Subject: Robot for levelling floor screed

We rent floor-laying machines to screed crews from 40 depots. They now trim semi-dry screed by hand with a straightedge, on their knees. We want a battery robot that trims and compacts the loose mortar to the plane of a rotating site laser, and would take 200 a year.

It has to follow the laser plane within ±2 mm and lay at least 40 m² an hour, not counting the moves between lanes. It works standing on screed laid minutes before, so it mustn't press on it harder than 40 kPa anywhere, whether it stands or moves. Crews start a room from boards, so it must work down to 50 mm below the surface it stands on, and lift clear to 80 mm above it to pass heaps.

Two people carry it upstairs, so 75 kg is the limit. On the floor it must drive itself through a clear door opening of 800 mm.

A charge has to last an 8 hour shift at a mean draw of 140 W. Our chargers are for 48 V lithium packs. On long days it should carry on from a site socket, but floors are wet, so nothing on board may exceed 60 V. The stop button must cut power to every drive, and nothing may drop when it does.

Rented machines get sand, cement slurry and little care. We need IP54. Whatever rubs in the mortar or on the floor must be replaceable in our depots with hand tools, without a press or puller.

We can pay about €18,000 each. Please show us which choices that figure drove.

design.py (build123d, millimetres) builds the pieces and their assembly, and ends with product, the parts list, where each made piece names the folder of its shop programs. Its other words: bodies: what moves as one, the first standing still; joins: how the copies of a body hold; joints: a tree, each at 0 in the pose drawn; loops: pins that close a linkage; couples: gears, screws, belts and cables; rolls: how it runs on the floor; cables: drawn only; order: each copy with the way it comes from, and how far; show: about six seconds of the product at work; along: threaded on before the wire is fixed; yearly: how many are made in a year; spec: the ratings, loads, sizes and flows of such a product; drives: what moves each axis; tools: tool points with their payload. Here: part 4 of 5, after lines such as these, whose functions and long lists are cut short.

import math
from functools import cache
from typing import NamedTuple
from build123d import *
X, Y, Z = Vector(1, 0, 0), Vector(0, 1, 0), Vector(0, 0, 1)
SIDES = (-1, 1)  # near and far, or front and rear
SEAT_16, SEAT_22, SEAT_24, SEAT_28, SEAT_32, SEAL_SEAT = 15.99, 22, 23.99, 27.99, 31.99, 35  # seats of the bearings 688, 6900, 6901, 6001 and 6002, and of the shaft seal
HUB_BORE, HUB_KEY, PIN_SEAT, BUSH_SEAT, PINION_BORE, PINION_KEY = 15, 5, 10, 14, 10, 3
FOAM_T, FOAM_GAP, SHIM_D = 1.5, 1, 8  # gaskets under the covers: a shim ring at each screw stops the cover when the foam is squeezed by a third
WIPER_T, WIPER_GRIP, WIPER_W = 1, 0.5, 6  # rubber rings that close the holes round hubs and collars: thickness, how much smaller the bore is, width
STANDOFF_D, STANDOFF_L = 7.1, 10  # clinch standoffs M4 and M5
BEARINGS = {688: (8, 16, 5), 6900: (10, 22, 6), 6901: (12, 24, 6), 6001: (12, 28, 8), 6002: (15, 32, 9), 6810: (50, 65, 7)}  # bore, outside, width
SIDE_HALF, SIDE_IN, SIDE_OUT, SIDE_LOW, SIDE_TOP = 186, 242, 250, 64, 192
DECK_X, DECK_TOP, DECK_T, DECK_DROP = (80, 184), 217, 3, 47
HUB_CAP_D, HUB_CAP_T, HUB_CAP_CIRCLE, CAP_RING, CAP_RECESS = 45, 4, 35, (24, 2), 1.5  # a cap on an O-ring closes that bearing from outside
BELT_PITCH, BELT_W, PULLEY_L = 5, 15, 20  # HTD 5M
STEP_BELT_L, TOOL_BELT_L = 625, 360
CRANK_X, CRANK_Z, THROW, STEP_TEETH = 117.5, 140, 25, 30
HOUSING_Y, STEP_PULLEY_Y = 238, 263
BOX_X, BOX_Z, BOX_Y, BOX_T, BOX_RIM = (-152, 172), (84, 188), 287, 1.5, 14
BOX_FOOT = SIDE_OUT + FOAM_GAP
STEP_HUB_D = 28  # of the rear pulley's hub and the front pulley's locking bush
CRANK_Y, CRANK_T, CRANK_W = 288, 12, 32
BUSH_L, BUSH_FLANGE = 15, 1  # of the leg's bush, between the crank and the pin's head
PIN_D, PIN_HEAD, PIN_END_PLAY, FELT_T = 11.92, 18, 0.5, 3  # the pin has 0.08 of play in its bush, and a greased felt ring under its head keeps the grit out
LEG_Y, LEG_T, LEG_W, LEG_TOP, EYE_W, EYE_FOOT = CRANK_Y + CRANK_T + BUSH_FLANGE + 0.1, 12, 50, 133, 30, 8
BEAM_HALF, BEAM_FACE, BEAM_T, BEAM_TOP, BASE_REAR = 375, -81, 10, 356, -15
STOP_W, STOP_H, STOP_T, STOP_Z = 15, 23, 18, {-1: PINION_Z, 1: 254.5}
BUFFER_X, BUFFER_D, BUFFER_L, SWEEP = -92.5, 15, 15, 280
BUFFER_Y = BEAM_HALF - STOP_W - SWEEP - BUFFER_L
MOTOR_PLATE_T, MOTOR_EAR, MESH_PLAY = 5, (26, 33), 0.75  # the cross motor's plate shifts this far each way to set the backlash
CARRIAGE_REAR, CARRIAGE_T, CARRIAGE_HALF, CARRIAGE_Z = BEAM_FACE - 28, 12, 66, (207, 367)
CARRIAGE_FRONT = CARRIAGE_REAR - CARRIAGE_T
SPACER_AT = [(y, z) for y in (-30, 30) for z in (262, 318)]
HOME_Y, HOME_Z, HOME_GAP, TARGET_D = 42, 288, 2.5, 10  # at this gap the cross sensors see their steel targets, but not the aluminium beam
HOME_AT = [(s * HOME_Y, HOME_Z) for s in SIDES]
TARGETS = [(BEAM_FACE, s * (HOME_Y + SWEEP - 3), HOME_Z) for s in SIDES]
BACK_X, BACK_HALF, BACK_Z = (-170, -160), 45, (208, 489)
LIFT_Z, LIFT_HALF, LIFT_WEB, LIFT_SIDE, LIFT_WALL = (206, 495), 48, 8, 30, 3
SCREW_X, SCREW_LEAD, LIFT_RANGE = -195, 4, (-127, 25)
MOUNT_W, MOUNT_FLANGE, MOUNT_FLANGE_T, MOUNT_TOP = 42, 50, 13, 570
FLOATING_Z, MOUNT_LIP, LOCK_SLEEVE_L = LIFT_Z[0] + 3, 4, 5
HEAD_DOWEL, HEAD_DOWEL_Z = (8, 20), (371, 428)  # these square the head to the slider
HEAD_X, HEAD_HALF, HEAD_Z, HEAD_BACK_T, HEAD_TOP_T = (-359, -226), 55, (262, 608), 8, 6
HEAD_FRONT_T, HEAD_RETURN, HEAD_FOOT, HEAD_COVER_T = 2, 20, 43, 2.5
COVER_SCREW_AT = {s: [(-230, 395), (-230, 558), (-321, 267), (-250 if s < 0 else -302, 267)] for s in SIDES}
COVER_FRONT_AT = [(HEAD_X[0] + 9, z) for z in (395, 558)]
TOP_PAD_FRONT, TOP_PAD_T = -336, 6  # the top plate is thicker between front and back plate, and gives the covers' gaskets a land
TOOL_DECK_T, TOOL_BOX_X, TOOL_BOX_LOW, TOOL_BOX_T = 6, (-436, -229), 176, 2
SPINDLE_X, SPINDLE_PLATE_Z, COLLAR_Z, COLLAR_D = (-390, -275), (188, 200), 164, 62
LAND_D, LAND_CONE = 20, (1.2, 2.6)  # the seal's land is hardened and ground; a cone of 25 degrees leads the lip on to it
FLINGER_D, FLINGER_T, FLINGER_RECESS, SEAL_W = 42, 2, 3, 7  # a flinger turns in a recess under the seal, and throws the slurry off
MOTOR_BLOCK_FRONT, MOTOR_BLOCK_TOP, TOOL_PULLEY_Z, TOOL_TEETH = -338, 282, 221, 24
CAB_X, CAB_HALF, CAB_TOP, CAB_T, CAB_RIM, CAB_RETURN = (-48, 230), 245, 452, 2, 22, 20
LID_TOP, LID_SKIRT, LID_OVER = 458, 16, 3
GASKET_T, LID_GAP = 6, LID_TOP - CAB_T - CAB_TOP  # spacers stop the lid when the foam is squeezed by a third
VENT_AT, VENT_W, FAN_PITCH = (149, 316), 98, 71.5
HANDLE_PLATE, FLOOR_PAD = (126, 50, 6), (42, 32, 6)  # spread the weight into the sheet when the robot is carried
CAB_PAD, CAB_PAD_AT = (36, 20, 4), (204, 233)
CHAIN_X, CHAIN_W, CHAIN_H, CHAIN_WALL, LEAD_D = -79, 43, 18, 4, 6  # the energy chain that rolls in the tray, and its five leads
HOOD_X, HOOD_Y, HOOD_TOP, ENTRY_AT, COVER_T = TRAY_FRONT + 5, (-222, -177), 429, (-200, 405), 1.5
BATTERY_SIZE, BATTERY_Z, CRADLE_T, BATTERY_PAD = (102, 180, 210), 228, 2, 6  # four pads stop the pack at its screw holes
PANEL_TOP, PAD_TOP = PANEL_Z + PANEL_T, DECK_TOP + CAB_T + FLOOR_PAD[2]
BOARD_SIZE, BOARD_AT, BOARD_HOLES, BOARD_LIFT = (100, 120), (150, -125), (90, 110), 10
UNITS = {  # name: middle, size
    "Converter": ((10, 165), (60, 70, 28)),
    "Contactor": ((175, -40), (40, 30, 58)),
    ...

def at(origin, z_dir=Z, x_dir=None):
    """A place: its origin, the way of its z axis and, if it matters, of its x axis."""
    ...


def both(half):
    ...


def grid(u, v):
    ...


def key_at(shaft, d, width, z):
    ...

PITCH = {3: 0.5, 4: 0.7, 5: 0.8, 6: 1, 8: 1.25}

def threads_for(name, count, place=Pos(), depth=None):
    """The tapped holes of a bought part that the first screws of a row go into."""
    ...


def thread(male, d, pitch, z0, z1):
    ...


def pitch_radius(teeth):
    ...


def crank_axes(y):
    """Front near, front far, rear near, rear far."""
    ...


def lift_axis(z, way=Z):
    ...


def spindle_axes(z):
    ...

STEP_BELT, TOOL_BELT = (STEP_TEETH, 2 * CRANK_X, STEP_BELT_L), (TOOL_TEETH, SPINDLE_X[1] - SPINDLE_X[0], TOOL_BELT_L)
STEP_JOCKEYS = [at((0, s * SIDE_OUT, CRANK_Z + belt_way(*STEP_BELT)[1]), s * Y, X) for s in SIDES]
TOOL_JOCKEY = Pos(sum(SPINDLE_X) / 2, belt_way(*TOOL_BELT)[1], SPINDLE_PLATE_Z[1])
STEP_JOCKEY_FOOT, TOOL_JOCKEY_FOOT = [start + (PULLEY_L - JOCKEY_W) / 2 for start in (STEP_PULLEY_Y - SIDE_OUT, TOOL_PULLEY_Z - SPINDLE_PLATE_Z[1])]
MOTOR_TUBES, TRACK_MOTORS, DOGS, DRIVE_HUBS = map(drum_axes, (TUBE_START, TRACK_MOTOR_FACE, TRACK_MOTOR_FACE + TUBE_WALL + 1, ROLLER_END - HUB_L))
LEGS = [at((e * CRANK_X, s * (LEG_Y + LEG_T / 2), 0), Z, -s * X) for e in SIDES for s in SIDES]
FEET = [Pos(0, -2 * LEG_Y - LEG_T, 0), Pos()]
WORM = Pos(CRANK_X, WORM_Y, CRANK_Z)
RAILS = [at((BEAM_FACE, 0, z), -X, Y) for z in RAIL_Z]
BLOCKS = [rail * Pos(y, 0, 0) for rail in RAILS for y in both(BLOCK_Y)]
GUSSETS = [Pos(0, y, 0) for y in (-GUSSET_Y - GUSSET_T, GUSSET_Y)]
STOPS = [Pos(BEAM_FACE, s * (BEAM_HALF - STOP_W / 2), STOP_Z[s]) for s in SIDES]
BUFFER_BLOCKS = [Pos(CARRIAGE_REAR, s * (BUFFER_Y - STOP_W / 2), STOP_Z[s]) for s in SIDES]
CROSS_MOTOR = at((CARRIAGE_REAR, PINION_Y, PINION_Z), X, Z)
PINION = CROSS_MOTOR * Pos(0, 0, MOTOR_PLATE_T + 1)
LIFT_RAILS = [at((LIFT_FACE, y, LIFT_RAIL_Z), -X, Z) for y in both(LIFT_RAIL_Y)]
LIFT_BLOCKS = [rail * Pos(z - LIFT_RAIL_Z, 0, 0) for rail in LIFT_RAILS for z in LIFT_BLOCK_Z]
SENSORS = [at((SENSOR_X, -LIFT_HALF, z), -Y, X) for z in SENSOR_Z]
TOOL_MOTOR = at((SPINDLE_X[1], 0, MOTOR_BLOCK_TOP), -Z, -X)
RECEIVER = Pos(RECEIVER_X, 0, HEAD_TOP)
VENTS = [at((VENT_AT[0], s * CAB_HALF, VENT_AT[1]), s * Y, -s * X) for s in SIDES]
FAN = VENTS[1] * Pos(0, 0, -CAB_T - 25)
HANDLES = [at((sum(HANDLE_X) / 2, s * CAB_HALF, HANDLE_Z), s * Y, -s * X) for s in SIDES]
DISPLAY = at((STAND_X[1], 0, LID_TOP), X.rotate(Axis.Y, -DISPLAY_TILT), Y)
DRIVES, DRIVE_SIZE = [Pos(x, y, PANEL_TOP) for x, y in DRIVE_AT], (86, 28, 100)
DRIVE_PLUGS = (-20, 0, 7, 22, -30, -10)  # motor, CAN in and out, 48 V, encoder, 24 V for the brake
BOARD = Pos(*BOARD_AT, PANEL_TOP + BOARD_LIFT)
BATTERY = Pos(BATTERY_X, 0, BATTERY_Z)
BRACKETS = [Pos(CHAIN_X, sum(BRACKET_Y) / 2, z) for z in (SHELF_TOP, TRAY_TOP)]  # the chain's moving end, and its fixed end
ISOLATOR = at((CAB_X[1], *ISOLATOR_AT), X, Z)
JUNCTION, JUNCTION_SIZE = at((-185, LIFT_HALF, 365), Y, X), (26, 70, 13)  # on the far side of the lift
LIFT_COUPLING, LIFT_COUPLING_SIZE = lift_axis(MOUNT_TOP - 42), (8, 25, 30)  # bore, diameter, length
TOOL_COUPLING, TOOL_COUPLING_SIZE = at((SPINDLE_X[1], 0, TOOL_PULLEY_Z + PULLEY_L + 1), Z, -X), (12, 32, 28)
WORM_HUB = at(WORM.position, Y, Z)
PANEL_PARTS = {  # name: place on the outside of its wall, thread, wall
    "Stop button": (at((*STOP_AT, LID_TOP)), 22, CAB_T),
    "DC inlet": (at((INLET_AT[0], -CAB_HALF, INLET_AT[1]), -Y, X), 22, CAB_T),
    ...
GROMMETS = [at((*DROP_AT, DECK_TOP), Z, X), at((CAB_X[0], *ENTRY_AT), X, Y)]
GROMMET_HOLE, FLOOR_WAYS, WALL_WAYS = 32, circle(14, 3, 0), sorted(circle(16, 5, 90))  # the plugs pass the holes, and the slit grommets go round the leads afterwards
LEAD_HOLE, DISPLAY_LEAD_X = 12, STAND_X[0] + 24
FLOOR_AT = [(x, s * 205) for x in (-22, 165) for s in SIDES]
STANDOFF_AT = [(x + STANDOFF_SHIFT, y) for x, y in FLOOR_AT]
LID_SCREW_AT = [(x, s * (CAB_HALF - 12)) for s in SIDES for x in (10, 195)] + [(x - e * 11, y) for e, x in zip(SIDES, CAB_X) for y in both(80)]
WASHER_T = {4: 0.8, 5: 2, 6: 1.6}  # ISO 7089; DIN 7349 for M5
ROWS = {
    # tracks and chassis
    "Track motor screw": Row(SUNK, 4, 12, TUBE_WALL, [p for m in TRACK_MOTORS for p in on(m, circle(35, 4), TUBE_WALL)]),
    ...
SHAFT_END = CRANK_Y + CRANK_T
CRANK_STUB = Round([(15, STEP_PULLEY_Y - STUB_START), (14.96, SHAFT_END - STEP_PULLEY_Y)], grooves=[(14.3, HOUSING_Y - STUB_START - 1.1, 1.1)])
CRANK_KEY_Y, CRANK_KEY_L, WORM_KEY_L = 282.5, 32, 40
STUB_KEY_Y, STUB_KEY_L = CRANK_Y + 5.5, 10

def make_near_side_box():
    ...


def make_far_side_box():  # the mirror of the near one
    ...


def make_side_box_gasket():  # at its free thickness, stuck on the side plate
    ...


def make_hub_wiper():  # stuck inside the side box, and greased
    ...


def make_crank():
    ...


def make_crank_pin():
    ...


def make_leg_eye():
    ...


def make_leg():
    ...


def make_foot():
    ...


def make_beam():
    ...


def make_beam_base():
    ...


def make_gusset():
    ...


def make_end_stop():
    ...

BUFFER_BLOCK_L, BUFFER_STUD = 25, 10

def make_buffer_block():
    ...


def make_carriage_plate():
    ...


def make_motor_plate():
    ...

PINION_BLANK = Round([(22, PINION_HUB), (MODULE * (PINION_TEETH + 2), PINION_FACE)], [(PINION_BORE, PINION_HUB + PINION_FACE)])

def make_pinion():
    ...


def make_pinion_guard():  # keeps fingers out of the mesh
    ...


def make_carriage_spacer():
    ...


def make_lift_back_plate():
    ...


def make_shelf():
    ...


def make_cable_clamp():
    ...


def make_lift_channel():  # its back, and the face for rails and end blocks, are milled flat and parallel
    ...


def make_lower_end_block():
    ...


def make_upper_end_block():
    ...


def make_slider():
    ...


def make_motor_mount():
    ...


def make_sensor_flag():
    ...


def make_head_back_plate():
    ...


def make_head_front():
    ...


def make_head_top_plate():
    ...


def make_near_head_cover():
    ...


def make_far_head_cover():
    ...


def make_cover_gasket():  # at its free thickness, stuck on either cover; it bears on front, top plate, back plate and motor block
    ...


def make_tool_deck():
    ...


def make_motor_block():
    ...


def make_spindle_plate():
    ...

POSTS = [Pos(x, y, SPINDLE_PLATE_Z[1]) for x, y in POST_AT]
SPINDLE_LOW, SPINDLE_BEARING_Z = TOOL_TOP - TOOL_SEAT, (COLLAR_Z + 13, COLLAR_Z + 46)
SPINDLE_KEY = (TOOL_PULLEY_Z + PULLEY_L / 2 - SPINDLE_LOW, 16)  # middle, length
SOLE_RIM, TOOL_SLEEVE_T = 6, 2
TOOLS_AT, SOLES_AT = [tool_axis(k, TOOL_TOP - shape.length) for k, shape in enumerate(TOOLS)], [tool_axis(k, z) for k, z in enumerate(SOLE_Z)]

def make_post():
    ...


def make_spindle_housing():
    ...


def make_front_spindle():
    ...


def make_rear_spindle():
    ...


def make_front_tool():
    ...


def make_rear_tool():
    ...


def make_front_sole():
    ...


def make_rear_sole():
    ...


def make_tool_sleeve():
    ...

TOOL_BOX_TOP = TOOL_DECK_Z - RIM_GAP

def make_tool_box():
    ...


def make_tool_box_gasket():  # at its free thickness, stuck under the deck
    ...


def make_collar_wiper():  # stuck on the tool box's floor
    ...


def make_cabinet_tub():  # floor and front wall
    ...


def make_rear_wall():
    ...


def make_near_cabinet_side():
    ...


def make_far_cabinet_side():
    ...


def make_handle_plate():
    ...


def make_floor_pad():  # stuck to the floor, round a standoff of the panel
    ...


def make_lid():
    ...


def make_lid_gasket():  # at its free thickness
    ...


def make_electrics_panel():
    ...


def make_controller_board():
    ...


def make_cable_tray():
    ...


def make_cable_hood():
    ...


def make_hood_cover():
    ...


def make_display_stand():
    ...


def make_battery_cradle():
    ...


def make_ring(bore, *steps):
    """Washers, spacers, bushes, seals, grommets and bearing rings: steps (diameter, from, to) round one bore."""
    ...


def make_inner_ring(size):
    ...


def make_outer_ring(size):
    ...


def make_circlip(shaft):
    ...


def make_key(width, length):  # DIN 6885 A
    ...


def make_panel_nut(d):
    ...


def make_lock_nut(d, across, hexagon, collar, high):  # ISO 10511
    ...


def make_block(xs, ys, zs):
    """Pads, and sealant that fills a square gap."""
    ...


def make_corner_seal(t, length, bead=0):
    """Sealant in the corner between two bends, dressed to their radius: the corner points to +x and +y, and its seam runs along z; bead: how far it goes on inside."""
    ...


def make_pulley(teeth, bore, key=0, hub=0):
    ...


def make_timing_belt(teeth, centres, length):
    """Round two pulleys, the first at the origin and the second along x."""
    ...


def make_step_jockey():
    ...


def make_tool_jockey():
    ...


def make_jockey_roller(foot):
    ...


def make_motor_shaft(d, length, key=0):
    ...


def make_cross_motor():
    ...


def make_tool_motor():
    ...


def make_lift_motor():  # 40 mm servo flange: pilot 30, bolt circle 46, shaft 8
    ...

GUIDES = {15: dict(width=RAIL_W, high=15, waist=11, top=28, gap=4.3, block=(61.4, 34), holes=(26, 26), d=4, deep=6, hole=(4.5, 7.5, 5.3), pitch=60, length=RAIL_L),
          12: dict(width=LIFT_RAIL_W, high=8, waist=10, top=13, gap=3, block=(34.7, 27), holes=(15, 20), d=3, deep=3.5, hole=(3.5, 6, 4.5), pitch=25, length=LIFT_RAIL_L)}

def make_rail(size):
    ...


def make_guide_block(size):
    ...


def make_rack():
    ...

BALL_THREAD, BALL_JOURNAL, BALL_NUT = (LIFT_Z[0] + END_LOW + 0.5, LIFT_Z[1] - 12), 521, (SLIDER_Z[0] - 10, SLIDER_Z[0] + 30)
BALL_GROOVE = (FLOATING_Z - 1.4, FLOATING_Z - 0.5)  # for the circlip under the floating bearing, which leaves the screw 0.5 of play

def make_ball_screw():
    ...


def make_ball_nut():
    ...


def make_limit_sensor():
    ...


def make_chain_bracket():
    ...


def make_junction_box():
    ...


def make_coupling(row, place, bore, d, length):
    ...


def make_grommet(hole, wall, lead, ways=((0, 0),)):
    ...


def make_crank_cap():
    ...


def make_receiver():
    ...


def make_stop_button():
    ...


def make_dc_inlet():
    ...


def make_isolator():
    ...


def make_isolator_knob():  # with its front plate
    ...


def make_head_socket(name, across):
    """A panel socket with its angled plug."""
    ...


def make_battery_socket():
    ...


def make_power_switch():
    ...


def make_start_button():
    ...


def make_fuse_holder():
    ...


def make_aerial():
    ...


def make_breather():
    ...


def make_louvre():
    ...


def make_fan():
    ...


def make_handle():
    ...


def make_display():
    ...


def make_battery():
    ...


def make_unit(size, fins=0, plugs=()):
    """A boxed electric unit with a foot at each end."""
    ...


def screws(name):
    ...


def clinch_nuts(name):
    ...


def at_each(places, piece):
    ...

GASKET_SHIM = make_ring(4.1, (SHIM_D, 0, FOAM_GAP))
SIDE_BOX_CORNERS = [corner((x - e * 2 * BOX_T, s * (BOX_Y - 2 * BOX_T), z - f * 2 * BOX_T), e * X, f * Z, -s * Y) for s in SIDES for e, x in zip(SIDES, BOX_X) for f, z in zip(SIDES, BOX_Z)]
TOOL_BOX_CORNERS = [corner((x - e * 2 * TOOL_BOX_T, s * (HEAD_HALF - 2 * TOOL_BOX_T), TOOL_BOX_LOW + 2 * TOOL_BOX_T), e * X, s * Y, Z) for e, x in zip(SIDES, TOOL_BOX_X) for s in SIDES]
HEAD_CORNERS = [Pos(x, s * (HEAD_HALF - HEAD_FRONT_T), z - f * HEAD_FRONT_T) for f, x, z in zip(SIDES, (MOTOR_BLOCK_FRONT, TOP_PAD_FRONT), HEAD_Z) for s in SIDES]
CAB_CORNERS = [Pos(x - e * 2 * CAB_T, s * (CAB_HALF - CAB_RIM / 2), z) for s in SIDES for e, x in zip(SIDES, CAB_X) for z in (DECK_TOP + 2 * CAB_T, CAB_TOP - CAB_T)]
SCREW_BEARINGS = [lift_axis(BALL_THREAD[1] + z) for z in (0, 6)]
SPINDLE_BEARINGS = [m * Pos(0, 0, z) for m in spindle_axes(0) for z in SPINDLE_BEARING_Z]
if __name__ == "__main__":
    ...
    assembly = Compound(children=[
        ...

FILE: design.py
        *at_each(crank_axes(SIDE_IN)[:2], make_crank_cap()),  # Crank cap
        *at_each(crank_axes(STEP_PULLEY_Y - 1), make_ring(15.1, (20, 0, 1))),  # Crank shim
        *at_each([key_at(m, HUB_BORE, HUB_KEY, 0) for m in crank_axes(STUB_KEY_Y)[:2]], make_key(5, STUB_KEY_L)),  # Stub key
        *at_each([key_at(m, HUB_BORE, HUB_KEY, 0) for m in crank_axes(CRANK_KEY_Y)[2:]], make_key(5, CRANK_KEY_L)),  # Crank key

        *at_each(crank_axes(STEP_PULLEY_Y)[:2], make_ring(CRANK_STUB.outside[1][0], (STEP_HUB_D, 0, CRANK_Y - STEP_PULLEY_Y))),  # Locking bush
        *at_each(crank_axes(STEP_PULLEY_Y)[:2], make_pulley(STEP_TEETH, STEP_HUB_D)),  # Front step pulley
        *at_each(crank_axes(STEP_PULLEY_Y)[2:], make_pulley(STEP_TEETH, HUB_BORE, HUB_KEY, CRANK_Y - STEP_PULLEY_Y - PULLEY_L)),  # Step pulley
        *at_each([at((-CRANK_X, s * (STEP_PULLEY_Y + PULLEY_L / 2), CRANK_Z), -Y, X) for s in SIDES], make_timing_belt(*STEP_BELT)),  # Step belt
        *at_each(STEP_JOCKEYS, make_step_jockey()),  # Step jockey
        *at_each(STEP_JOCKEYS, make_jockey_roller(STEP_JOCKEY_FOOT)),  # Step jockey roller
        make_near_side_box(),  # Near side box-1
        make_far_side_box(),  # Far side box-1
        *at_each([Pos(0, s * (SIDE_OUT + FOAM_T / 2), 0) for s in SIDES], make_side_box_gasket()),  # Side box gasket
        *at_each(ROWS["Side box screw"].places(ROWS["Side box screw"].grip), GASKET_SHIM),  # Side box shim
        *at_each(SIDE_BOX_CORNERS, make_corner_seal(BOX_T, BOX_Y - BOX_FOOT - 2 * BOX_T)),  # Side box corner seal
        *at_each([Pos(BOX_X[1] - BOX_T, s * (BOX_FOOT + 2.5), 0) for s in SIDES], make_block((-3, 0), both(2.5), (BOX_Z[0] + 2 * BOX_T, BOX_Z[1] - 2 * BOX_T))),  # Side box foot seal
        *at_each(crank_axes(BOX_Y - BOX_T - WIPER_T), make_hub_wiper()),  # Hub wiper
        *at_each(crank_axes(CRANK_Y), make_crank()),  # Crank
        *at_each([m * Pos(THROW, 0, 0) for m in crank_axes(CRANK_Y)], make_crank_pin()),  # Crank pin
        *at_each([m * Pos(THROW, 0, 0) for m in crank_axes(LEG_Y)], make_ring(12, (20, -BUSH_FLANGE, 0), (BUSH_SEAT, 0, BUSH_L - BUSH_FLANGE))),  # Leg bush
        *at_each([m * Pos(THROW, 0, 0) for m in crank_axes((LEG_Y + LEG_T + SHAFT_END + BUSH_L + PIN_END_PLAY) / 2)], make_ring(BUSH_SEAT - 0.5, (PIN_HEAD, *both(FELT_T / 2)))),  # Pin felt
        *at_each(LEGS, make_leg_eye()),  # Leg eye
        *at_each(LEGS, make_leg()),  # Leg
        *at_each(FEET, make_foot()),  # Foot
        make_beam_base(),  # Beam base-1
        make_beam(),  # Beam-1
        *at_each([at(p, X) for p in TARGETS], make_ring(0, (TARGET_D, 0, BEAM_T))),  # Sensor target
        *at_each(GUSSETS, make_gusset()),  # Gusset
        *at_each(RAILS, make_rail(15)),  # Cross rail
        make_rack(),  # Rack-1
        *at_each(STOPS, make_end_stop()),  # End stop
        *at_each(BLOCKS, make_guide_block(15)),  # Cross block
        make_carriage_plate(),  # Carriage plate-1
        *at_each(BUFFER_BLOCKS, make_buffer_block()),  # Buffer block
        *at_each([at((BUFFER_X, s * BUFFER_Y, STOP_Z[s]), s * Y) for s in SIDES], make_ring(0, (BUFFER_D, 0, BUFFER_L), (4, -BUFFER_STUD, 0))),  # Buffer
        *at_each([at((CARRIAGE_FRONT, y, z), X) for y, z in HOME_AT], make_ring(0, (8, -10, BEAM_FACE - CARRIAGE_FRONT - HOME_GAP))),  # Cross sensor
        *at_each([at((x, y, z), s * X) for s, x in zip(SIDES, (CARRIAGE_FRONT, CARRIAGE_REAR)) for y, z in HOME_AT], make_panel_nut(8)),  # Cross sensor nut
        CROSS_MOTOR * make_cross_motor(),  # Cross motor-1
        CROSS_MOTOR * make_motor_shaft(PINION_BORE, MOTOR_PLATE_T + 1 + PINION_BLANK.length, PINION_KEY),  # Cross motor shaft-1
        make_motor_plate(),  # Motor plate-1
        *at_each(ROWS["Motor plate screw"].places(WASHER_T[4]), make_ring(4.3, (9, 0, WASHER_T[4]))),  # Motor plate washer
        PINION * make_pinion(),  # Pinion-1
        make_pinion_guard(),  # Pinion guard-1
        *at_each([at((BACK_X[1], y, z), X) for y, z in SPACER_AT], make_carriage_spacer()),  # Carriage spacer
        make_lift_back_plate(),  # Lift back plate-1
        make_shelf(),  # Shelf-1
        make_cable_clamp(),  # Cable clamp-1
        *at_each([m * Rot(180, 0, 0) for m in ROWS["Clamp screw"].places(ROWS["Clamp screw"].grip)], make_lock_nut(4, 7, 3.2, 6.6, 5)),  # Clamp nut
        make_lift_channel(),  # Lift channel-1
        *at_each(LIFT_RAILS, make_rail(12)),  # Lift rail
        *at_each(LIFT_BLOCKS, make_guide_block(12)),  # Lift block
        make_lower_end_block(),  # Lower end block-1
        make_upper_end_block(),  # Upper end block-1
        make_motor_mount(),  # Motor mount-1
        make_slider(),  # Slider-1
        make_sensor_flag(),  # Sensor flag-1
        *at_each(SENSORS, make_limit_sensor()),  # Lift sensor
        lift_axis(0) * make_ball_screw(),  # Ball screw-1
        lift_axis(0) * make_ball_nut(),  # Ball nut-1
        lift_axis(FLOATING_Z) * make_inner_ring(688),  # Floating bearing inner-1
        lift_axis(FLOATING_Z) * make_outer_ring(688),  # Floating bearing outer-1
        lift_axis(BALL_GROOVE[0]) * make_circlip(8),  # Screw circlip-1
        *at_each(SCREW_BEARINGS, make_inner_ring(6900)),  # Fixed bearing inner
        *at_each(SCREW_BEARINGS, make_outer_ring(6900)),  # Fixed bearing outer
        lift_axis(LIFT_Z[1]) * make_ring(10.1, (13.8, 0, LOCK_SLEEVE_L)),  # Lock sleeve-1
        lift_axis(LIFT_Z[1] + LOCK_SLEEVE_L) * make_lock_nut(10, 16, 8.4, 15, 11.4),  # Lock nut-1
        LIFT_COUPLING * make_coupling("Lift coupling screw", LIFT_COUPLING, *LIFT_COUPLING_SIZE),  # Lift coupling-1
        lift_axis(MOUNT_TOP, -Z) * make_lift_motor(),  # Lift motor-1
        lift_axis(MOUNT_TOP, -Z) * make_motor_shaft(8, 25),  # Lift motor shaft-1
        make_head_back_plate(),  # Head back plate-1
        *at_each([at((HEAD_X[1] - HEAD_BACK_T, 0, z), X) for z in HEAD_DOWEL_Z], make_ring(0, (HEAD_DOWEL[0], 0, HEAD_DOWEL[1]))),  # Head dowel
        make_head_front(),  # Head front-1
        make_head_top_plate(),  # Head top plate-1
        make_near_head_cover(),  # Near head cover-1
        make_far_head_cover(),  # Far head cover-1
        *at_each([Pos(0, s * (HEAD_HALF + FOAM_GAP - FOAM_T / 2), 0) for s in SIDES], make_cover_gasket()),  # Cover gasket
        *at_each([Pos(x, s * HEAD_HALF, z) * Rot(-90 * s, 0, 0) for s in SIDES for x, z in COVER_FRONT_AT + COVER_SCREW_AT[s]], GASKET_SHIM),  # Cover shim
        *at_each(HEAD_CORNERS, make_block((HEAD_X[0] - TOP_PAD_FRONT, 0), both(HEAD_FRONT_T), both(HEAD_FRONT_T))),  # Head corner seal
        PANEL_PARTS["Breather"][0] * make_breather(),  # Breather-1
        make_tool_deck(),  # Tool deck-1
        make_motor_block(),  # Motor block-1
        make_spindle_plate(),  # Spindle plate-1
        *at_each(POSTS, make_post()),  # Post
        make_tool_box(),  # Tool box-1
        make_tool_box_gasket(),  # Tool box gasket-1
        *at_each(TOOL_BOX_CORNERS, make_corner_seal(TOOL_BOX_T, TOOL_BOX_T, TOOL_BOX_TOP - TOOL_BOX_LOW - 2 * TOOL_BOX_T)),  # Tool box corner seal
        *at_each(spindle_axes(TOOL_BOX_LOW + TOOL_BOX_T), make_collar_wiper()),  # Collar wiper
        *at_each(ROWS["Tool box screw"].places(WASHER_T[6]), make_ring(6.4, (12, 0, WASHER_T[6]))),  # Tool box washer
        *at_each(spindle_axes(COLLAR_Z), make_spindle_housing()),  # Spindle housing
        spindle_axes(SPINDLE_LOW)[0] * make_front_spindle(),  # Front spindle-1
        spindle_axes(SPINDLE_LOW)[1] * make_rear_spindle(),  # Rear spindle-1
        *at_each(SPINDLE_BEARINGS, make_inner_ring(6002)),  # Spindle bearing inner
        *at_each(SPINDLE_BEARINGS, make_outer_ring(6002)),  # Spindle bearing outer
        *at_each(spindle_axes(COLLAR_Z + FLINGER_RECESS + 0.5), make_ring(LAND_D, (SEAL_SEAT, 0, SEAL_W))),  # Spindle seal
        *at_each(spindle_axes(COLLAR_Z + 0.5), make_ring(LAND_D - 0.6, (FLINGER_D, 0, FLINGER_T))),  # Flinger
        *at_each(spindle_axes(SPINDLE_BEARING_Z[1] + 9), make_circlip(15)),  # Spindle circlip
        *at_each([key_at(m, HUB_BORE, HUB_KEY, SPINDLE_KEY[0]) for m in spindle_axes(SPINDLE_LOW)], make_key(5, SPINDLE_KEY[1])),  # Spindle key
        *at_each(spindle_axes(TOOL_PULLEY_Z), make_pulley(TOOL_TEETH, HUB_BORE, HUB_KEY)),  # Spindle pulley
        Pos(SPINDLE_X[0], 0, TOOL_PULLEY_Z + PULLEY_L / 2) * make_timing_belt(*TOOL_BELT),  # Tool belt-1
        TOOL_JOCKEY * make_tool_jockey(),  # Tool jockey-1
        TOOL_JOCKEY * make_jockey_roller(TOOL_JOCKEY_FOOT),  # Tool jockey roller-1
        TOOL_COUPLING * make_coupling("Tool coupling screw", TOOL_COUPLING, *TOOL_COUPLING_SIZE),  # Tool coupling-1
        TOOL_MOTOR * make_tool_motor(),  # Tool motor-1
        TOOL_MOTOR * make_motor_shaft(12, 26),  # Tool motor shaft-1
        TOOLS_AT[0] * make_front_tool(),  # Front tool-1
        TOOLS_AT[1] * make_rear_tool(),  # Rear tool-1
        SOLES_AT[1] * Pos(0, 0, SOLE_RIM) * make_tool_sleeve(),  # Tool sleeve-1
        SOLES_AT[0] * make_front_sole(),  # Front sole-1
        SOLES_AT[1] * make_rear_sole(),  # Rear sole-1
        RECEIVER * make_receiver(),  # Laser receiver-1
        PANEL_PARTS["Aerial"][0] * make_aerial(),  # Aerial-1
        PANEL_PARTS["Tool socket"][0] * make_head_socket("Tool socket", 24),  # Tool socket-1
        PANEL_PARTS["Receiver socket"][0] * make_head_socket("Receiver socket", 15),  # Receiver socket-1
        make_cabinet_tub(),  # Cabinet tub-1
        make_rear_wall(),  # Rear wall-1
        make_near_cabinet_side(),  # Near cabinet side-1
        make_far_cabinet_side(),  # Far cabinet side-1
        *at_each(CAB_CORNERS, make_block(both(CAB_T), both(CAB_RIM / 2), both(CAB_T))),  # Cabinet corner seal
        *at_each([Pos(CAB_PAD_AT[0], y, DECK_TOP) for y in both(CAB_PAD_AT[1])], make_block(both(CAB_PAD[0] / 2), both(CAB_PAD[1] / 2), (-CAB_PAD[2], 0))),  # Cabinet pad
        make_lid(),  # Lid-1
        make_lid_gasket(),  # Lid gasket-1
        *at_each([Pos(x, y, CAB_TOP) for x, y in LID_SCREW_AT], make_ring(4.3, (8, 0, LID_GAP))),  # Lid spacer
        *at_each(VENTS, make_louvre()),  # Louvre
        FAN * make_fan(),  # Fan-1
        *at_each(HANDLES, make_handle()),  # Handle
        *at_each([m * Pos(0, 0, -CAB_T - HANDLE_PLATE[2]) for m in HANDLES], make_handle_plate()),  # Handle plate
        PANEL_PARTS["Stop button"][0] * make_stop_button(),  # Stop button-1
        PANEL_PARTS["DC inlet"][0] * make_dc_inlet(),  # DC inlet-1
        ISOLATOR * make_isolator(),  # Isolator-1
        ISOLATOR * make_isolator_knob(),  # Isolator knob-1
        PANEL_PARTS["Battery socket"][0] * make_battery_socket(),  # Battery socket-1
        PANEL_PARTS["Power switch"][0] * make_power_switch(),  # Power switch-1
        PANEL_PARTS["Start button"][0] * make_start_button(),  # Start button-1
        PANEL_PARTS["Fuse holder"][0] * make_fuse_holder(),  # Fuse holder-1
        *[place * Pos(0, 0, -wall - 4) * make_panel_nut(d) for place, d, wall in PANEL_PARTS.values() if d == 22],  # Large panel nut
        *[place * Pos(0, 0, -wall - 4) * make_panel_nut(d) for place, d, wall in PANEL_PARTS.values() if d == 12],  # Small panel nut
        GROMMETS[0] * make_grommet(GROMMET_HOLE, CAB_T, LEAD_D, FLOOR_WAYS),  # Floor grommet-1
        GROMMETS[1] * make_grommet(GROMMET_HOLE, CAB_T, LEAD_D, WALL_WAYS),  # Wall grommet-1
        Pos(DISPLAY_LEAD_X, 0, LID_TOP - CAB_T) * make_grommet(LEAD_HOLE, CAB_T, 4),  # Lid grommet-1
        make_display_stand(),  # Display stand-1
        *at_each([at((*p[:2], LID_TOP), -Z) for p, _ in ROWS["Stand screw"].seats], make_ring(4, (5, -8, 0))),  # Stand insert
        DISPLAY * make_display(),  # Display-1
        make_cable_tray(),  # Cable tray-1
        make_cable_hood(),  # Cable hood-1
        make_hood_cover(),  # Hood cover-1
        *at_each(ROWS["Hood cover screw"].places(COVER_T), make_ring(4, (5, -8, 0))),  # Hood insert
        *at_each(BRACKETS, make_chain_bracket()),  # Chain bracket
        JUNCTION * make_junction_box(),  # Junction box-1
        make_electrics_panel(),  # Electrics panel-1
        *at_each([Pos(x, y, DECK_TOP + CAB_T) for x, y in FLOOR_AT], make_floor_pad()),  # Floor pad
        *at_each([Pos(x, y, DECK_TOP) for x, y in STANDOFF_AT], make_ring(4, (STANDOFF_D, 0, STANDOFF_L))),  # Panel standoff
        *at_each(DRIVES, make_unit(DRIVE_SIZE, 8, DRIVE_PLUGS)),  # Servo drive
        Pos(*UNITS["Converter"][0], PANEL_TOP) * make_unit(UNITS["Converter"][1], 6),  # Converter-1
        Pos(*UNITS["Contactor"][0], PANEL_TOP) * make_unit(UNITS["Contactor"][1]),  # Contactor-1
        Pos(*UNITS["Second contactor"][0], PANEL_TOP) * make_unit(UNITS["Second contactor"][1]),  # Second contactor-1
        Pos(*UNITS["Safety relay"][0], PANEL_TOP) * make_unit(UNITS["Safety relay"][1]),  # Safety relay-1
        Pos(*UNITS["Fuse block"][0], PANEL_TOP) * make_unit(UNITS["Fuse block"][1]),  # Fuse block-1
        Pos(*UNITS["Charging diode"][0], PANEL_TOP) * make_unit(UNITS["Charging diode"][1]),  # Charging diode-1
        Pos(*UNITS["Bus terminal"][0], PANEL_TOP) * make_unit(UNITS["Bus terminal"][1]),  # Bus terminal-1
        Pos(*UNITS["Tilt sensor"][0], PANEL_TOP) * make_unit(UNITS["Tilt sensor"][1]),  # Tilt sensor-1
        Pos(*UNITS["Drive fuse block"][0], PANEL_TOP) * make_unit(UNITS["Drive fuse block"][1]),  # Drive fuse block-1
        Pos(*UNITS["Precharge relay"][0], PANEL_TOP) * make_unit(UNITS["Precharge relay"][1]),  # Precharge relay-1
        Pos(*UNITS["Precharge resistor"][0], PANEL_TOP) * make_unit(UNITS["Precharge resistor"][1]),  # Precharge resistor-1
        BOARD * make_controller_board(),  # Controller board-1
        *at_each([BOARD * Pos(x, y, -BOARD_LIFT) for x, y in grid(*BOARD_HOLES)], make_ring(3.2, (6, 0, BOARD_LIFT))),  # Board spacer
        make_battery_cradle(),  # Battery cradle-1
        *at_each([at(BATTERY.position + Vector(0, y, BATTERY_SIZE[2] / 2 + z), -X) for y, z in grid(120, 100)], make_ring(0, (20, -BATTERY_PAD, 0))),  # Battery pad
        BATTERY * make_battery(),  # Battery-1
        *screws("Track motor screw"),  # Track motor screw
        *screws("Tube screw"),  # Tube screw
        *screws("Dog set screw"),  # Dog set screw
        *screws("Strip screw"),  # Strip screw
        *screws("Outer bed screw"),  # Outer bed screw
        *screws("Inner bed screw"),  # Inner bed screw
        *screws("Tie screw"),  # Tie screw
        *screws("Bar screw"),  # Bar screw
        *screws("Hub screw"),  # Hub screw
        *screws("Hub cap screw"),  # Hub cap screw
        *screws("Tension screw"),  # Tension screw
        *screws("Sleeve set screw"),  # Sleeve set screw
        *screws("Hanger screw"),  # Hanger screw
        *screws("Deck screw"),  # Deck screw
        *screws("Blanking screw"),  # Blanking screw
        *screws("Saddle screw"),  # Saddle screw
        *screws("Housing screw"),  # Housing screw
        *screws("Worm screw"),  # Worm screw
        *screws("Torque pin screw"),  # Torque pin screw
        *screws("Step jockey screw"),  # Step jockey screw
        *screws("Worm set screw"),  # Worm set screw
        *screws("Side box screw"),  # Side box screw
        *screws("Pinch screw"),  # Pinch screw
        *screws("Pin set screw"),  # Pin set screw
        *screws("Eye screw"),  # Eye screw
        *screws("Foot screw"),  # Foot screw
        *screws("Beam screw"),  # Beam screw
        *screws("Base screw"),  # Base screw
        *screws("Gusset screw"),  # Gusset screw
        *screws("Rail screw"),  # Rail screw
        *screws("Rail end screw"),  # Rail end screw
        *screws("Rack screw"),  # Rack screw
        *screws("Stop screw"),  # Stop screw
        *screws("Block screw"),  # Block screw
        *screws("Buffer block screw"),  # Buffer block screw
        *screws("Cross motor screw"),  # Cross motor screw
        *screws("Motor plate screw"),  # Motor plate screw
        *screws("Pinion set screw"),  # Pinion set screw
        *screws("Spacer screw"),  # Spacer screw
        *screws("Shelf screw"),  # Shelf screw
        *screws("Clamp screw"),  # Clamp screw
        *screws("Lift base screw"),  # Lift base screw
        *screws("Lift rail screw"),  # Lift rail screw
        *screws("End block screw"),  # End block screw
        *screws("Slider screw"),  # Slider screw
        *screws("Ball nut screw"),  # Ball nut screw
        *screws("Mount screw"),  # Mount screw
        *screws("Lift motor screw"),  # Lift motor screw
        *screws("Sensor screw"),  # Sensor screw
        *screws("Junction screw"),  # Junction screw
        *screws("Lift coupling screw"),  # Lift coupling screw
        *screws("Flag screw"),  # Flag screw
        *screws("Head screw"),  # Head screw
        *screws("Collar screw"),  # Collar screw
        *screws("Lower post screw"),  # Lower post screw
        *screws("Upper post screw"),  # Upper post screw
        *screws("Tool motor screw"),  # Tool motor screw
        *screws("Tool coupling screw"),  # Tool coupling screw
        *screws("Head back screw"),  # Head back screw
        *screws("Spindle set screw"),  # Spindle set screw
        *screws("Tool jockey screw"),  # Tool jockey screw
        *screws("Tool screw"),  # Tool screw
        *screws("Sole screw"),  # Sole screw
        *screws("Tool box screw"),  # Tool box screw
        *screws("Head foot screw"),  # Head foot screw
        *screws("Top front screw"),  # Top front screw
        *screws("Top rear screw"),  # Top rear screw
        *screws("Receiver screw"),  # Receiver screw
        *screws("Cover front screw"),  # Cover front screw
        *screws("Cover screw"),  # Cover screw
        *screws("Wall screw"),  # Wall screw
        *screws("Rear wall screw"),  # Rear wall screw
        *screws("Front floor screw"),  # Front floor screw
        *screws("Rear floor screw"),  # Rear floor screw
        *screws("Panel screw"),  # Panel screw
        *screws("Unit screw"),  # Unit screw
        *screws("Isolator screw"),  # Isolator screw
        *screws("Board screw"),  # Board screw
        *screws("Vent screw"),  # Vent screw
        *screws("Fan screw"),  # Fan screw
        *screws("Handle screw"),  # Handle screw
        *screws("Tray screw"),  # Tray screw
        *screws("Hood screw"),  # Hood screw
        *screws("Hood cover screw"),  # Hood cover screw
        *screws("Bracket screw"),  # Bracket screw
        *screws("Tray bracket screw"),  # Tray bracket screw
        *screws("Cradle screw"),  # Cradle screw
        *screws("Battery screw"),  # Battery screw
        *screws("Stand screw"),  # Stand screw
        *screws("Display screw"),  # Display screw
        *screws("Lid screw"),  # Lid screw
        *clinch_nuts("Outer bed screw"),  # Outer bed nut
        *clinch_nuts("Inner bed screw"),  # Inner bed nut
        *clinch_nuts("Strip screw"),  # Strip nut
        *clinch_nuts("Deck screw"),  # Deck nut
        *clinch_nuts("Top front screw"),  # Top front nut
        *clinch_nuts("Cover front screw"),  # Cover front nut
        *clinch_nuts("Wall screw"),  # Wall nut
        *clinch_nuts("Rear wall screw"),  # Rear wall nut
        *clinch_nuts("Rear floor screw"),  # Rear floor nut
        *clinch_nuts("Tray screw"),  # Tray nut
        *clinch_nuts("Hood screw"),  # Hood nut
        *clinch_nuts("Cradle screw"),  # Cradle nut
        *clinch_nuts("Lid screw"),  # Lid nut
    ])


# ---------------------------------------------------------------- product
PLATE, SHEET, STAINLESS, ACETAL = "aluminium 6061-T6", "aluminium 5052-H32", "stainless steel 303", "acetal (POM)"
RED, GREY, DARK, BRIGHT = "#e6000f paint", "#55565b paint", "#2e2e30 paint", "aluminium"
MADE = {  # cut edges that a hand meets are broken 0.3, by tumbler, chamfer mill or brush; that isn't drawn
    (PLATE, BRIGHT): ["Near side plate", "Tie rod", "Roller tube", "Idler hub", "Axle sleeve", "Crank", "Leg eye", "Leg", "Foot", "Beam", "Beam base", "Gusset", "End stop", "Buffer block",
                      "Carriage plate", "Carriage spacer", "Lift back plate", "Shelf", "Lower end block", "Upper end block", "Slider", "Motor mount", "Head back plate", "Head top plate", "Tool deck",
                      "Motor block", "Spindle plate", "Post", "Spindle housing", "Electrics panel", "Handle plate", "Floor pad", "Torque arm", "Torque pin"],
    (PLATE, RED): ["Far side plate", "Idler hanger", "Inner idler hanger", "Drive hanger", "Crank housing", "Floating housing"],
    (PLATE, DARK): ["Outer track bar", "Rear track bar", "Inner track bar", "Outer drive hanger", "Rear drive hanger", "Hub cap"],
    (PLATE, "#28282a anodised"): ["Rear tool", "Motor tube", "Drive hub"],
    ("aluminium 6063-T6", BRIGHT): ["Lift channel"],
    (SHEET, BRIGHT): ["Slider bed", "Rear deck", "Cable tray"],
    (SHEET, RED): ["Near head cover", "Far head cover", "Near cabinet side", "Far cabinet side"],
    (SHEET, GREY): ["Near side box", "Far side box", "Head front", "Tool box", "Lid"],
    (SHEET, DARK): ["Cabinet tub", "Rear wall", "Battery cradle", "Pinion guard", "Hood cover"],
    (STAINLESS, "stainless steel"): ["Idler axle", "Crank stub", "Cross shaft"],
    ("stainless steel 304", "stainless steel"): ["Tool sleeve"],
    ("stainless steel 420", "stainless steel"): ["Rear sole", "Crank pin", "Front spindle", "Rear spindle"],
    ("stainless steel 420", "blackened steel"): ["Front sole"],
    ("steel C45", "blackened steel"): ["Pinion", "Drive dog"],
    ("mild steel S235", "zinc steel"): ["Sensor flag", "Motor plate"],
    (ACETAL, "black plastic"): ["Front tool", "Wear strip"],
    ("PA12", "black plastic"): ["Cable clamp", "Cable hood"],
    ("PA12", "#4a4b50 plastic"): ["Display stand"],
    ("foam", "black rubber"): ["Lid gasket", "Cover gasket", "Side box gasket", "Tool box gasket"],  # closed-cell
    ("rubber EPDM", "black rubber"): ["Collar wiper"],
    ("rubber NBR", "black rubber"): ["Hub wiper"],
    ("FR4", "green plastic"): ["Controller board"],
}


def bought(name, grams, finish, material="steel", threads=None, **more):
    return dict(bought=name, grams=grams, finish=finish, material=material, **more, **({"threads": threads} if threads else {}))


def unit(fixed, moving, name, grams, finish, threads=None, moving_threads=None):
    """The two pieces of a bought unit."""
    return {fixed: bought(name, grams[0], finish, threads=threads), moving: bought(name, grams[1], "bright steel", threads=moving_threads)}


def sealed_bearing(name, size, grams):
    return unit(f"{name} bearing inner", f"{name} bearing outer", f"ball bearing {size} 2RS, {' x '.join(map(str, BEARINGS[size]))}", grams, "bright steel")


def sealant(where, grams, finish):
    return bought(f"polyurethane seam sealant, {where}", grams, finish, "rubber")


def pulley(teeth, bore, grams):
    screw = {"male": False, "d": 4, "pitch": 0.7, "from": [-bore / 2, 0, PULLEY_L / 2], "to": [-pitch_radius(teeth), 0, PULLEY_L / 2]}
    return bought(f"timing pulley HTD 5M, {teeth} teeth, 15 mm belt, bore {bore}, keyway", grams, BRIGHT, "aluminium 6061", [screw])


def belt(length, grams):
    return bought(f"timing belt HTD 5M, 15 wide, endless, {length} long", grams, "black rubber", "rubber", flexible=True)


def guide_threads(size):
    g = GUIDES[size]
    return [{"male": False, "d": g["d"], "pitch": PITCH[g["d"]], "from": [x, y, g["top"]], "to": [x, y, g["top"] - g["deep"]]} for x, y in grid(*g["holes"])]


def on_panel(name, what, grams, finish="black plastic"):
    _, d, wall = PANEL_PARTS[name]
    return {name: bought(what, grams, finish, "PA6", [thread(True, d, 1, 0, -wall - 8)])}


def nut_of(row):
    return row.replace("screw", "nut")


PIECES = {
    **{name: {"folder": name.lower().replace(" ", "_"), "material": material, "finish": finish} for (material, finish), names in MADE.items() for name in names},
    # all screws go in with threadlocker, or with thread sealant in the walls of cabinet, head and boxes; neither is drawn
    **{name: {"bought": f"{row.kind} M{row.d}x{row.length}", "finish": "black steel" if name in ("Tie screw", "Bar screw", "Outer bed screw", "Hub cap screw", "Rail end screw") else "stainless steel"} for name, row in ROWS.items()},
    **{nut_of(name): {"bought": f"CLINCH M{row.d}"} for name, row in ROWS.items() if row.sheet},
    **{f"{name} bearing {ring}": {"bought": f"BEARING {size}"} for name, size in (("Fixed", 6900), ("Floating", 688)) for ring in ("inner", "outer")},
    **sealed_bearing("Roller", 6001, (7, 14)), **sealed_bearing("Hub", 6901, (4, 7)), **sealed_bearing("Crank", 6002, (10, 20)), **sealed_bearing("Spindle", 6002, (10, 20)),
    **unit("Drum bearing inner", "Drum bearing outer", "thin-section ball bearing 6810 2RS, 50 x 65 x 7", (20, 32), "bright steel"),
    **{f"{name} circlip": bought(f"external circlip DIN 471 {size}", grams, "black steel", "spring steel", flexible=True)
       for name, size, grams in (("Axle", "12 x 1", 0.5), ("Crank", "15 x 1", 0.7), ("Spindle", "15 x 1", 0.7), ("Screw", "8 x 0.8", 0.2))},

    **{f"{name} key": bought(f"parallel key DIN 6885 A {w} x {w} x {length}", round(w * w * length / 135, 1), "bright steel")
       for name, w, length in (("Worm", 5, WORM_KEY_L), ("Crank", 5, CRANK_KEY_L), ("Stub", 5, STUB_KEY_L), ("Spindle", 5, SPINDLE_KEY[1]))},
    **unit("Track motor", "Track motor shaft", "brushless planetary gear motor 42 mm, 48 V 60 W, 120:1, 33 rpm, 12 N m, Hall encoder, IP65, with lead and plug", (900, 40), "black paint", threads_for("Track motor screw", 4, TRACK_MOTORS[0])),
    **unit("Step motor", "Step motor output", "servo worm gear motor size 30, 48 V 200 W, 50:1, 60 rpm, 18 N m, hollow shaft 15, absolute encoder, IP65", (2300, 160), "grey paint", threads_for("Worm screw", 4, WORM),
           threads_for("Worm set screw", 1, WORM_HUB, 5)),
    **unit("Cross motor", "Cross motor shaft", "servo planetary gear motor 42 mm, 48 V 100 W, 10:1, 300 rpm, 3 N m, 24 V spring brake, encoder, IP65", (1060, 30), "black paint", threads_for("Cross motor screw", 4, CROSS_MOTOR)),
    **unit("Lift motor", "Lift motor shaft", "servo motor 40 mm, 48 V 100 W, 0.32 N m, 24 V spring brake, absolute encoder, IP65", (630, 18), GREY),
    **unit("Tool motor", "Tool motor shaft", "brushless planetary gear motor 60 mm, 48 V 200 W, 5:1, 600 rpm, 3 N m, Hall encoder, IP65", (1970, 41), "black paint", threads_for("Tool motor screw", 4, TOOL_MOTOR)),
    **unit("Cross rail", "Cross block", "profile rail and carriage 15, standard, 740 long, 11.4 kN", (1070, 180), "bright steel", None, guide_threads(15)),
    **unit("Lift rail", "Lift block", "profile rail and carriage miniature 12, standard, 258 long, 2.84 kN", (168, 34), "black steel", None, guide_threads(12)),
    **unit("Ball screw", "Ball nut", "ball screw and nut 12 x 4, thread 265 long, 8.8 kN", (255, 137), "black steel",
           [thread(True, 12, SCREW_LEAD, *BALL_THREAD), thread(True, 10, 1, LIFT_Z[1], BALL_JOURNAL)], [thread(False, 12, SCREW_LEAD, *BALL_NUT)]),
    "Rack": bought("gear rack module 1.5, 15 x 20 x 750, drilled, hardened", 1590, "black steel"),
    "Step pulley": pulley(STEP_TEETH, HUB_BORE, 82), "Spindle pulley": pulley(TOOL_TEETH, HUB_BORE, 46),
    # the bush's screws lie in its outer face, and spread it between shaft and pulley; they aren't drawn
    **unit("Front step pulley", "Locking bush", f"steel timing pulley HTD 5M, {STEP_TEETH} teeth, 15 mm belt, with keyless locking bush {HUB_BORE} x {STEP_HUB_D}, 40 N m", (160, 80), "zinc steel"),
    **unit("Step jockey", "Step jockey roller", "eccentric tension roller 32 x 18, sealed, with through hole for M6", (70, 55), "bright steel"),
    **unit("Tool jockey", "Tool jockey roller", "eccentric tension roller 32 x 18, sealed, tapped M6", (105, 55), "bright steel", threads_for("Tool jockey screw", 1, TOOL_JOCKEY)),
    "Step belt": belt(STEP_BELT_L, 32), "Tool belt": belt(TOOL_BELT_L, 18),
    "Track belt": bought("endless conveyor belt 128 x 3, fabric with red rubber face and K8 guide, 1058 long inside", 520, "#c8000f rubber", "rubber", flexible=True),  # the idler stretches it to 1063, by 0.45%, which is about 550 N a run
    "Drum seal": bought("double-lip shaft seal 50 x 65 x 7", 18, "black rubber", "rubber NBR"),
    "Idler seal": bought("double-lip shaft seal 12 x 28 x 7", 7, "black rubber", "rubber NBR"),
    "Hub seal": bought("double-lip shaft seal 15 x 21 x 3", 1.3, "black rubber", "rubber NBR"),
    "Hub washer": bought("countersunk shaft end washer M4, 15 x 3", 3.4, "stainless steel", "stainless steel 303"),
    "Hub cap ring": {"bought": f"ORING {CAP_RING[0]}x{CAP_RING[1]}"},
    "Bar standoff": {"bought": f"STANDOFF M5x{STANDOFF_L}"}, "Panel standoff": {"bought": f"STANDOFF M4x{STANDOFF_L}"},
    "Bar washer": bought("heavy washer DIN 7349 M5, 5.3 x 15 x 2", 2.4, "black steel"),
    "Axle washer": bought("support washer DIN 988 12 x 18 x 1.2", 1.3, "black steel"),
    "Side box shim": bought("stainless shim ring DIN 988 4 x 8 x 1", 0.3, "stainless steel", "stainless steel 304"),
    "Cover shim": bought("stainless shim ring DIN 988 4 x 8 x 1", 0.3, "stainless steel", "stainless steel 304"),
    "Side box corner seal": sealant("corner of a side box", 0.3, GREY), "Side box foot seal": sealant("foot of a side box's rear wall", 1.8, GREY), "Tool box corner seal": sealant("corner of the tool box", 0.4, GREY),
    "Head corner seal": sealant("corner of the head", 0.5, GREY), "Cabinet corner seal": sealant("corner of the cabinet", 0.4, RED),
    "Cabinet pad": bought("self-adhesive rubber pad 36 x 20 x 4", 3.5, "black rubber", "rubber"),
    "Dog bush": bought("polyurethane coupling bush 6 x 10 x 15, 92 Shore A", 0.9, "black rubber", "rubber"),
    "Drive pin": {"bought": "ISO2338 6x28"},
    "Torque bush": bought("rubber-metal bush 10 x 20 x 10", 9, "black rubber", "rubber"),
    "Head dowel": {"bought": "ISO2338 8x20"},
    "Battery pad": {"bought": "FOOT 20x6"},
    "Lid spacer": bought("aluminium spacer 8 x 4.3 x 4", 0.4, BRIGHT, "aluminium"),
    "Hanger dowel": {"bought": "ISO2338 5x12"},
    "Sensor target": {"bought": "ISO2338 10x10"},
    "Board spacer": bought("aluminium spacer 6 x 3.2 x 10", 0.5, BRIGHT, "aluminium"),
    "Crank shim": bought("shim ring 15 x 20 x 1", 1, "bright steel"),
    "Bearing spacer": bought("ground spacer ring 15 x 20 x 6", 6.4, "bright steel"),
    "Leg bush": bought("flanged plain bush 12 x 14 x 15, PTFE composite on a stainless backing, 140 MPa, PV 1.8 MPa m/s", 5.5, "stainless steel", "stainless steel 316"),
    "Pin felt": bought("greased felt ring 13.5 x 18 x 3", 0.1, "dark grey rubber", "felt"),
    "Buffer": bought("rubber buffer 15 x 15 M4, one stud 10 mm", 6, "#a00010 rubber", "rubber", [thread(True, 4, 0.7, 0, -BUFFER_STUD)]),
    "Cross sensor": bought("inductive sensor M8 x 1, 24 V PNP, 4 mm, IP67", 18, "stainless steel", threads=[thread(True, 8, 1, -10, BEAM_FACE - CARRIAGE_FRONT - HOME_GAP)]),
    "Cross sensor nut": bought("panel nut M8 x 1", 3, "stainless steel", threads=[thread(False, 8, 1, 0, 4)]),
    "Lift sensor": bought("flat inductive sensor 12 x 30 x 7, 24 V PNP, 3 mm, IP67", 8, "black plastic", "PA6"),
    "Lock nut": {"bought": "ISO10511 M10x1"}, "Clamp nut": {"bought": "ISO10511 M4"},
    "Lock sleeve": bought("ground spacer ring 10 x 14 x 5", 2.7, "bright steel"),
    "Lift coupling": bought("clamping jaw coupling 25 x 30, bores 8 and 8", 32, BRIGHT, "aluminium", threads_for("Lift coupling screw", 2, LIFT_COUPLING, 8)),
    "Tool coupling": bought("clamping disc coupling 32 x 28, bores 12 and 12, 6 N m", 50, BRIGHT, "aluminium", threads_for("Tool coupling screw", 2, TOOL_COUPLING, 9)),
    "Crank cap": bought("push-on rubber end cap 42", 5, "#e6000f rubber", "rubber"),
    "Spindle seal": bought("double-lip shaft seal 20 x 35 x 7", 10, "black rubber", "rubber NBR"),
    "Flinger": bought("rubber slinger ring for a shaft of 20, 42 x 2", 2.8, "black rubber", "rubber NBR"),
    "Tool box washer": {"bought": "ISO7089 M6"},
    "Motor plate washer": {"bought": "ISO7089 M4"},
    "Stand insert": {"bought": "INSERT M4x8"}, "Hood insert": {"bought": "INSERT M4x8"},
    "Laser receiver": bought("laser receiver 360 degrees, 1 mm, 24 V, CAN, IP67", 750, "#6e1a20 plastic", "PC", threads_for("Receiver screw", 3, RECEIVER)),
    **on_panel("Aerial", "radio remote receiver with stub aerial, 433 MHz, 24 V, CAN, M12", 80, "#2b2b2b plastic"),
    **on_panel("Breather", "pressure equalising vent M12, IP67", 3, "#4a4b50 plastic"),
    **on_panel("Stop button", "emergency stop button 22 mm, twist release, 2 NC", 55, "#a01420 plastic"),
    **on_panel("DC inlet", "two-pole inlet with caps, 60 V 20 A, keyed, IP67", 40),
    **on_panel("Tool socket", "hybrid panel socket with angled plug, 60 V 14 A and signals, keyed, IP67", 70),
    **on_panel("Receiver socket", "M12 panel socket with angled plug, 24 V and CAN, keyed, IP67", 30),
    "Isolator": bought("rotary cam switch, on and off, 32 A, two poles in series for 60 V DC", 215, "black plastic", "PA6", threads_for("Isolator screw", 4, ISOLATOR)),
    "Isolator knob": bought("front plate 64 x 64 with gasket and knob, IP65", 40, "black plastic", "PA6"),
    **on_panel("Battery socket", "battery socket and plug 60 V 40 A, keyed", 60),
    **on_panel("Power switch", "toggle switch with boot, 24 V 3 A", 18),
    **on_panel("Start button", "push button 12 mm, 24 V 2 A", 10),
    **on_panel("Fuse holder", "panel fuse holder 5 x 20 with ceramic fuse 3.15 A 125 V DC", 18),
    "Large panel nut": bought("panel nut M22 x 1", 3, "black plastic", "PA6", [thread(False, 22, 1, 0, 4)]),
    "Small panel nut": bought("panel nut M12 x 1", 4, "stainless steel", threads=[thread(False, 12, 1, 0, 4)]),
    **{f"{where} grommet": bought(f"slit rubber grommet for a hole of {hole}, {leads}", grams, "black rubber", "rubber EPDM") for where, hole, leads, grams in (
        ("Floor", GROMMET_HOLE, "3 leads of 6", 6), ("Wall", GROMMET_HOLE, "5 leads of 6", 6), ("Lid", LEAD_HOLE, "lead of 4", 1))},
    "Louvre": bought("filter louvre 98 x 98, IP54", 45, "#8b8c90 plastic", "ABS", [{"male": False, "d": 4, "pitch": 0.7, "from": [x, y, 0], "to": [x, y, 8.5]} for x, y in grid(FAN_PITCH, FAN_PITCH)]),
    "Fan": bought("axial fan 80 x 80 x 25, 24 V 2 W, 64 m3/h", 80, "black plastic", "PBT"),
    "Handle": bought("bow handle 106 mm, M5", 110, "stainless steel", "stainless steel 304", threads_for("Handle screw", 2, HANDLES[0])),
    "Display": bought("touch display 3.5 inch, 24 V 2 W, IP65", 110, "#3c3c40 plastic", "ABS", threads_for("Display screw", 2, DISPLAY, 6.5)),
    "Chain bracket": bought("end bracket with tie comb for an energy chain 14 x 35, M4", 8, "black plastic", "PA6", threads_for("Bracket screw", 2, BRACKETS[0], CHAIN_WALL)),
    "Junction box": bought("sensor junction box, 6 ports, 24 V, IP67", 35, "black plastic", "PA6"),
    "Servo drive": bought("servo drive 48 V 10 A, CANopen, brake output with its own 24 V input", 280, "#303338 paint", "aluminium"),
    "Converter": bought("DC-DC converter 48 V to 24 V, 3 A", 160, BRIGHT, "aluminium"),
    "Contactor": bought("DC contactor 60 V 50 A, coil 24 V, with mirror contact", 160, "black plastic", "PA6"),
    "Second contactor": bought("DC contactor 60 V 50 A, coil 24 V, with mirror contact", 160, "black plastic", "PA6"),
    "Precharge relay": bought("relay with force-guided contacts, 1 NO and 1 NC, 60 V 2 A, coil 24 V 0.7 W, on a socket", 40, "black plastic", "PA6"),
    "Precharge resistor": bought("aluminium-housed resistor 47 ohm 25 W", 14, BRIGHT, "aluminium"),
    "Safety relay": bought("two-channel safety relay, 24 V, monitored reset and feedback loop, 2 NO of 6 A", 190, "yellow plastic", "PA6"),
    "Fuse block": bought("covered two-way fuse block with bolt-down fuses 25 A and 15 A, 58 V", 130, "black plastic", "PA6"),
    "Drive fuse block": bought("covered six-way fuse block with negative bar, 60 A, blade fuses 58 V: 2 of 7.5 A, 2 of 5 A, 2 of 3 A", 120, "black plastic", "PA6"),
    "Charging diode": bought("ideal diode module 60 V 20 A", 45, "black plastic", "PA6"),
    "Bus terminal": bought("two-pole distribution terminal 60 V 63 A", 70, "blue plastic", "PA6"),
    "Tilt sensor": bought("two-axis tilt sensor, 24 V, CAN", 50, "black plastic", "ABS"),
    "Battery": bought("lithium-ion battery 48 V 25 Ah, with protection board and thermistor", 7000, "#26272a plastic", "ABS", threads_for("Battery screw", 2, BATTERY)),
}


def n(name, *numbers):
    """Names of copies; without numbers, the first copy or all screws of a row."""
    row = ROWS.get(name.replace("nut", "screw") if name.endswith(" nut") and name not in ("Ball nut", "Lock nut") else name)
    return [f"{name}-{k}" for k in numbers or (range(1, len(row.seats) + 1) if row else [1])]


def one(*names):
    return [f"{name}-1" for name in names]


def of_rows(*names):
    return [copy for name in names for copy in n(name) + (n(nut_of(name)) if ROWS[name].sheet else [])]


FOUR = (1, 2, 3, 4)
TRACKS = {1: "front", 2: "rear"}
FEET_SIDES = {1: "near", 2: "far"}


def crank_set(k):
    drive = [f"{name}-{k}" for name in ("Front step pulley", "Locking bush", "Stub key")] if k < 3 else [f"{name}-{k - 2}" for name in ("Step pulley", "Crank key")]
    return drive + [f"{name}-{k}" for name in ("Crank", "Crank pin", "Crank shim", "Crank circlip", "Pinch screw", "Pin set screw")] + n("Crank bearing inner", 2 * k - 1, 2 * k)


def fours(k):
    return range(4 * k - 3, 4 * k + 1)


def spindle_set(k):
    end, names = TRACKS[k].title(), ("Spindle circlip", "Spindle key", "Spindle pulley", "Spindle set screw", "Tool screw", "Flinger")
    return one(f"{end} tool", f"{end} sole", f"{end} spindle") + [f"{name}-{k}" for name in names] + n("Spindle bearing inner", 2 * k - 1, 2 * k) + n("Sole screw", 3 * k - 2, 3 * k - 1, 3 * k)


BODIES = {
    "chassis": one("Near side plate"),
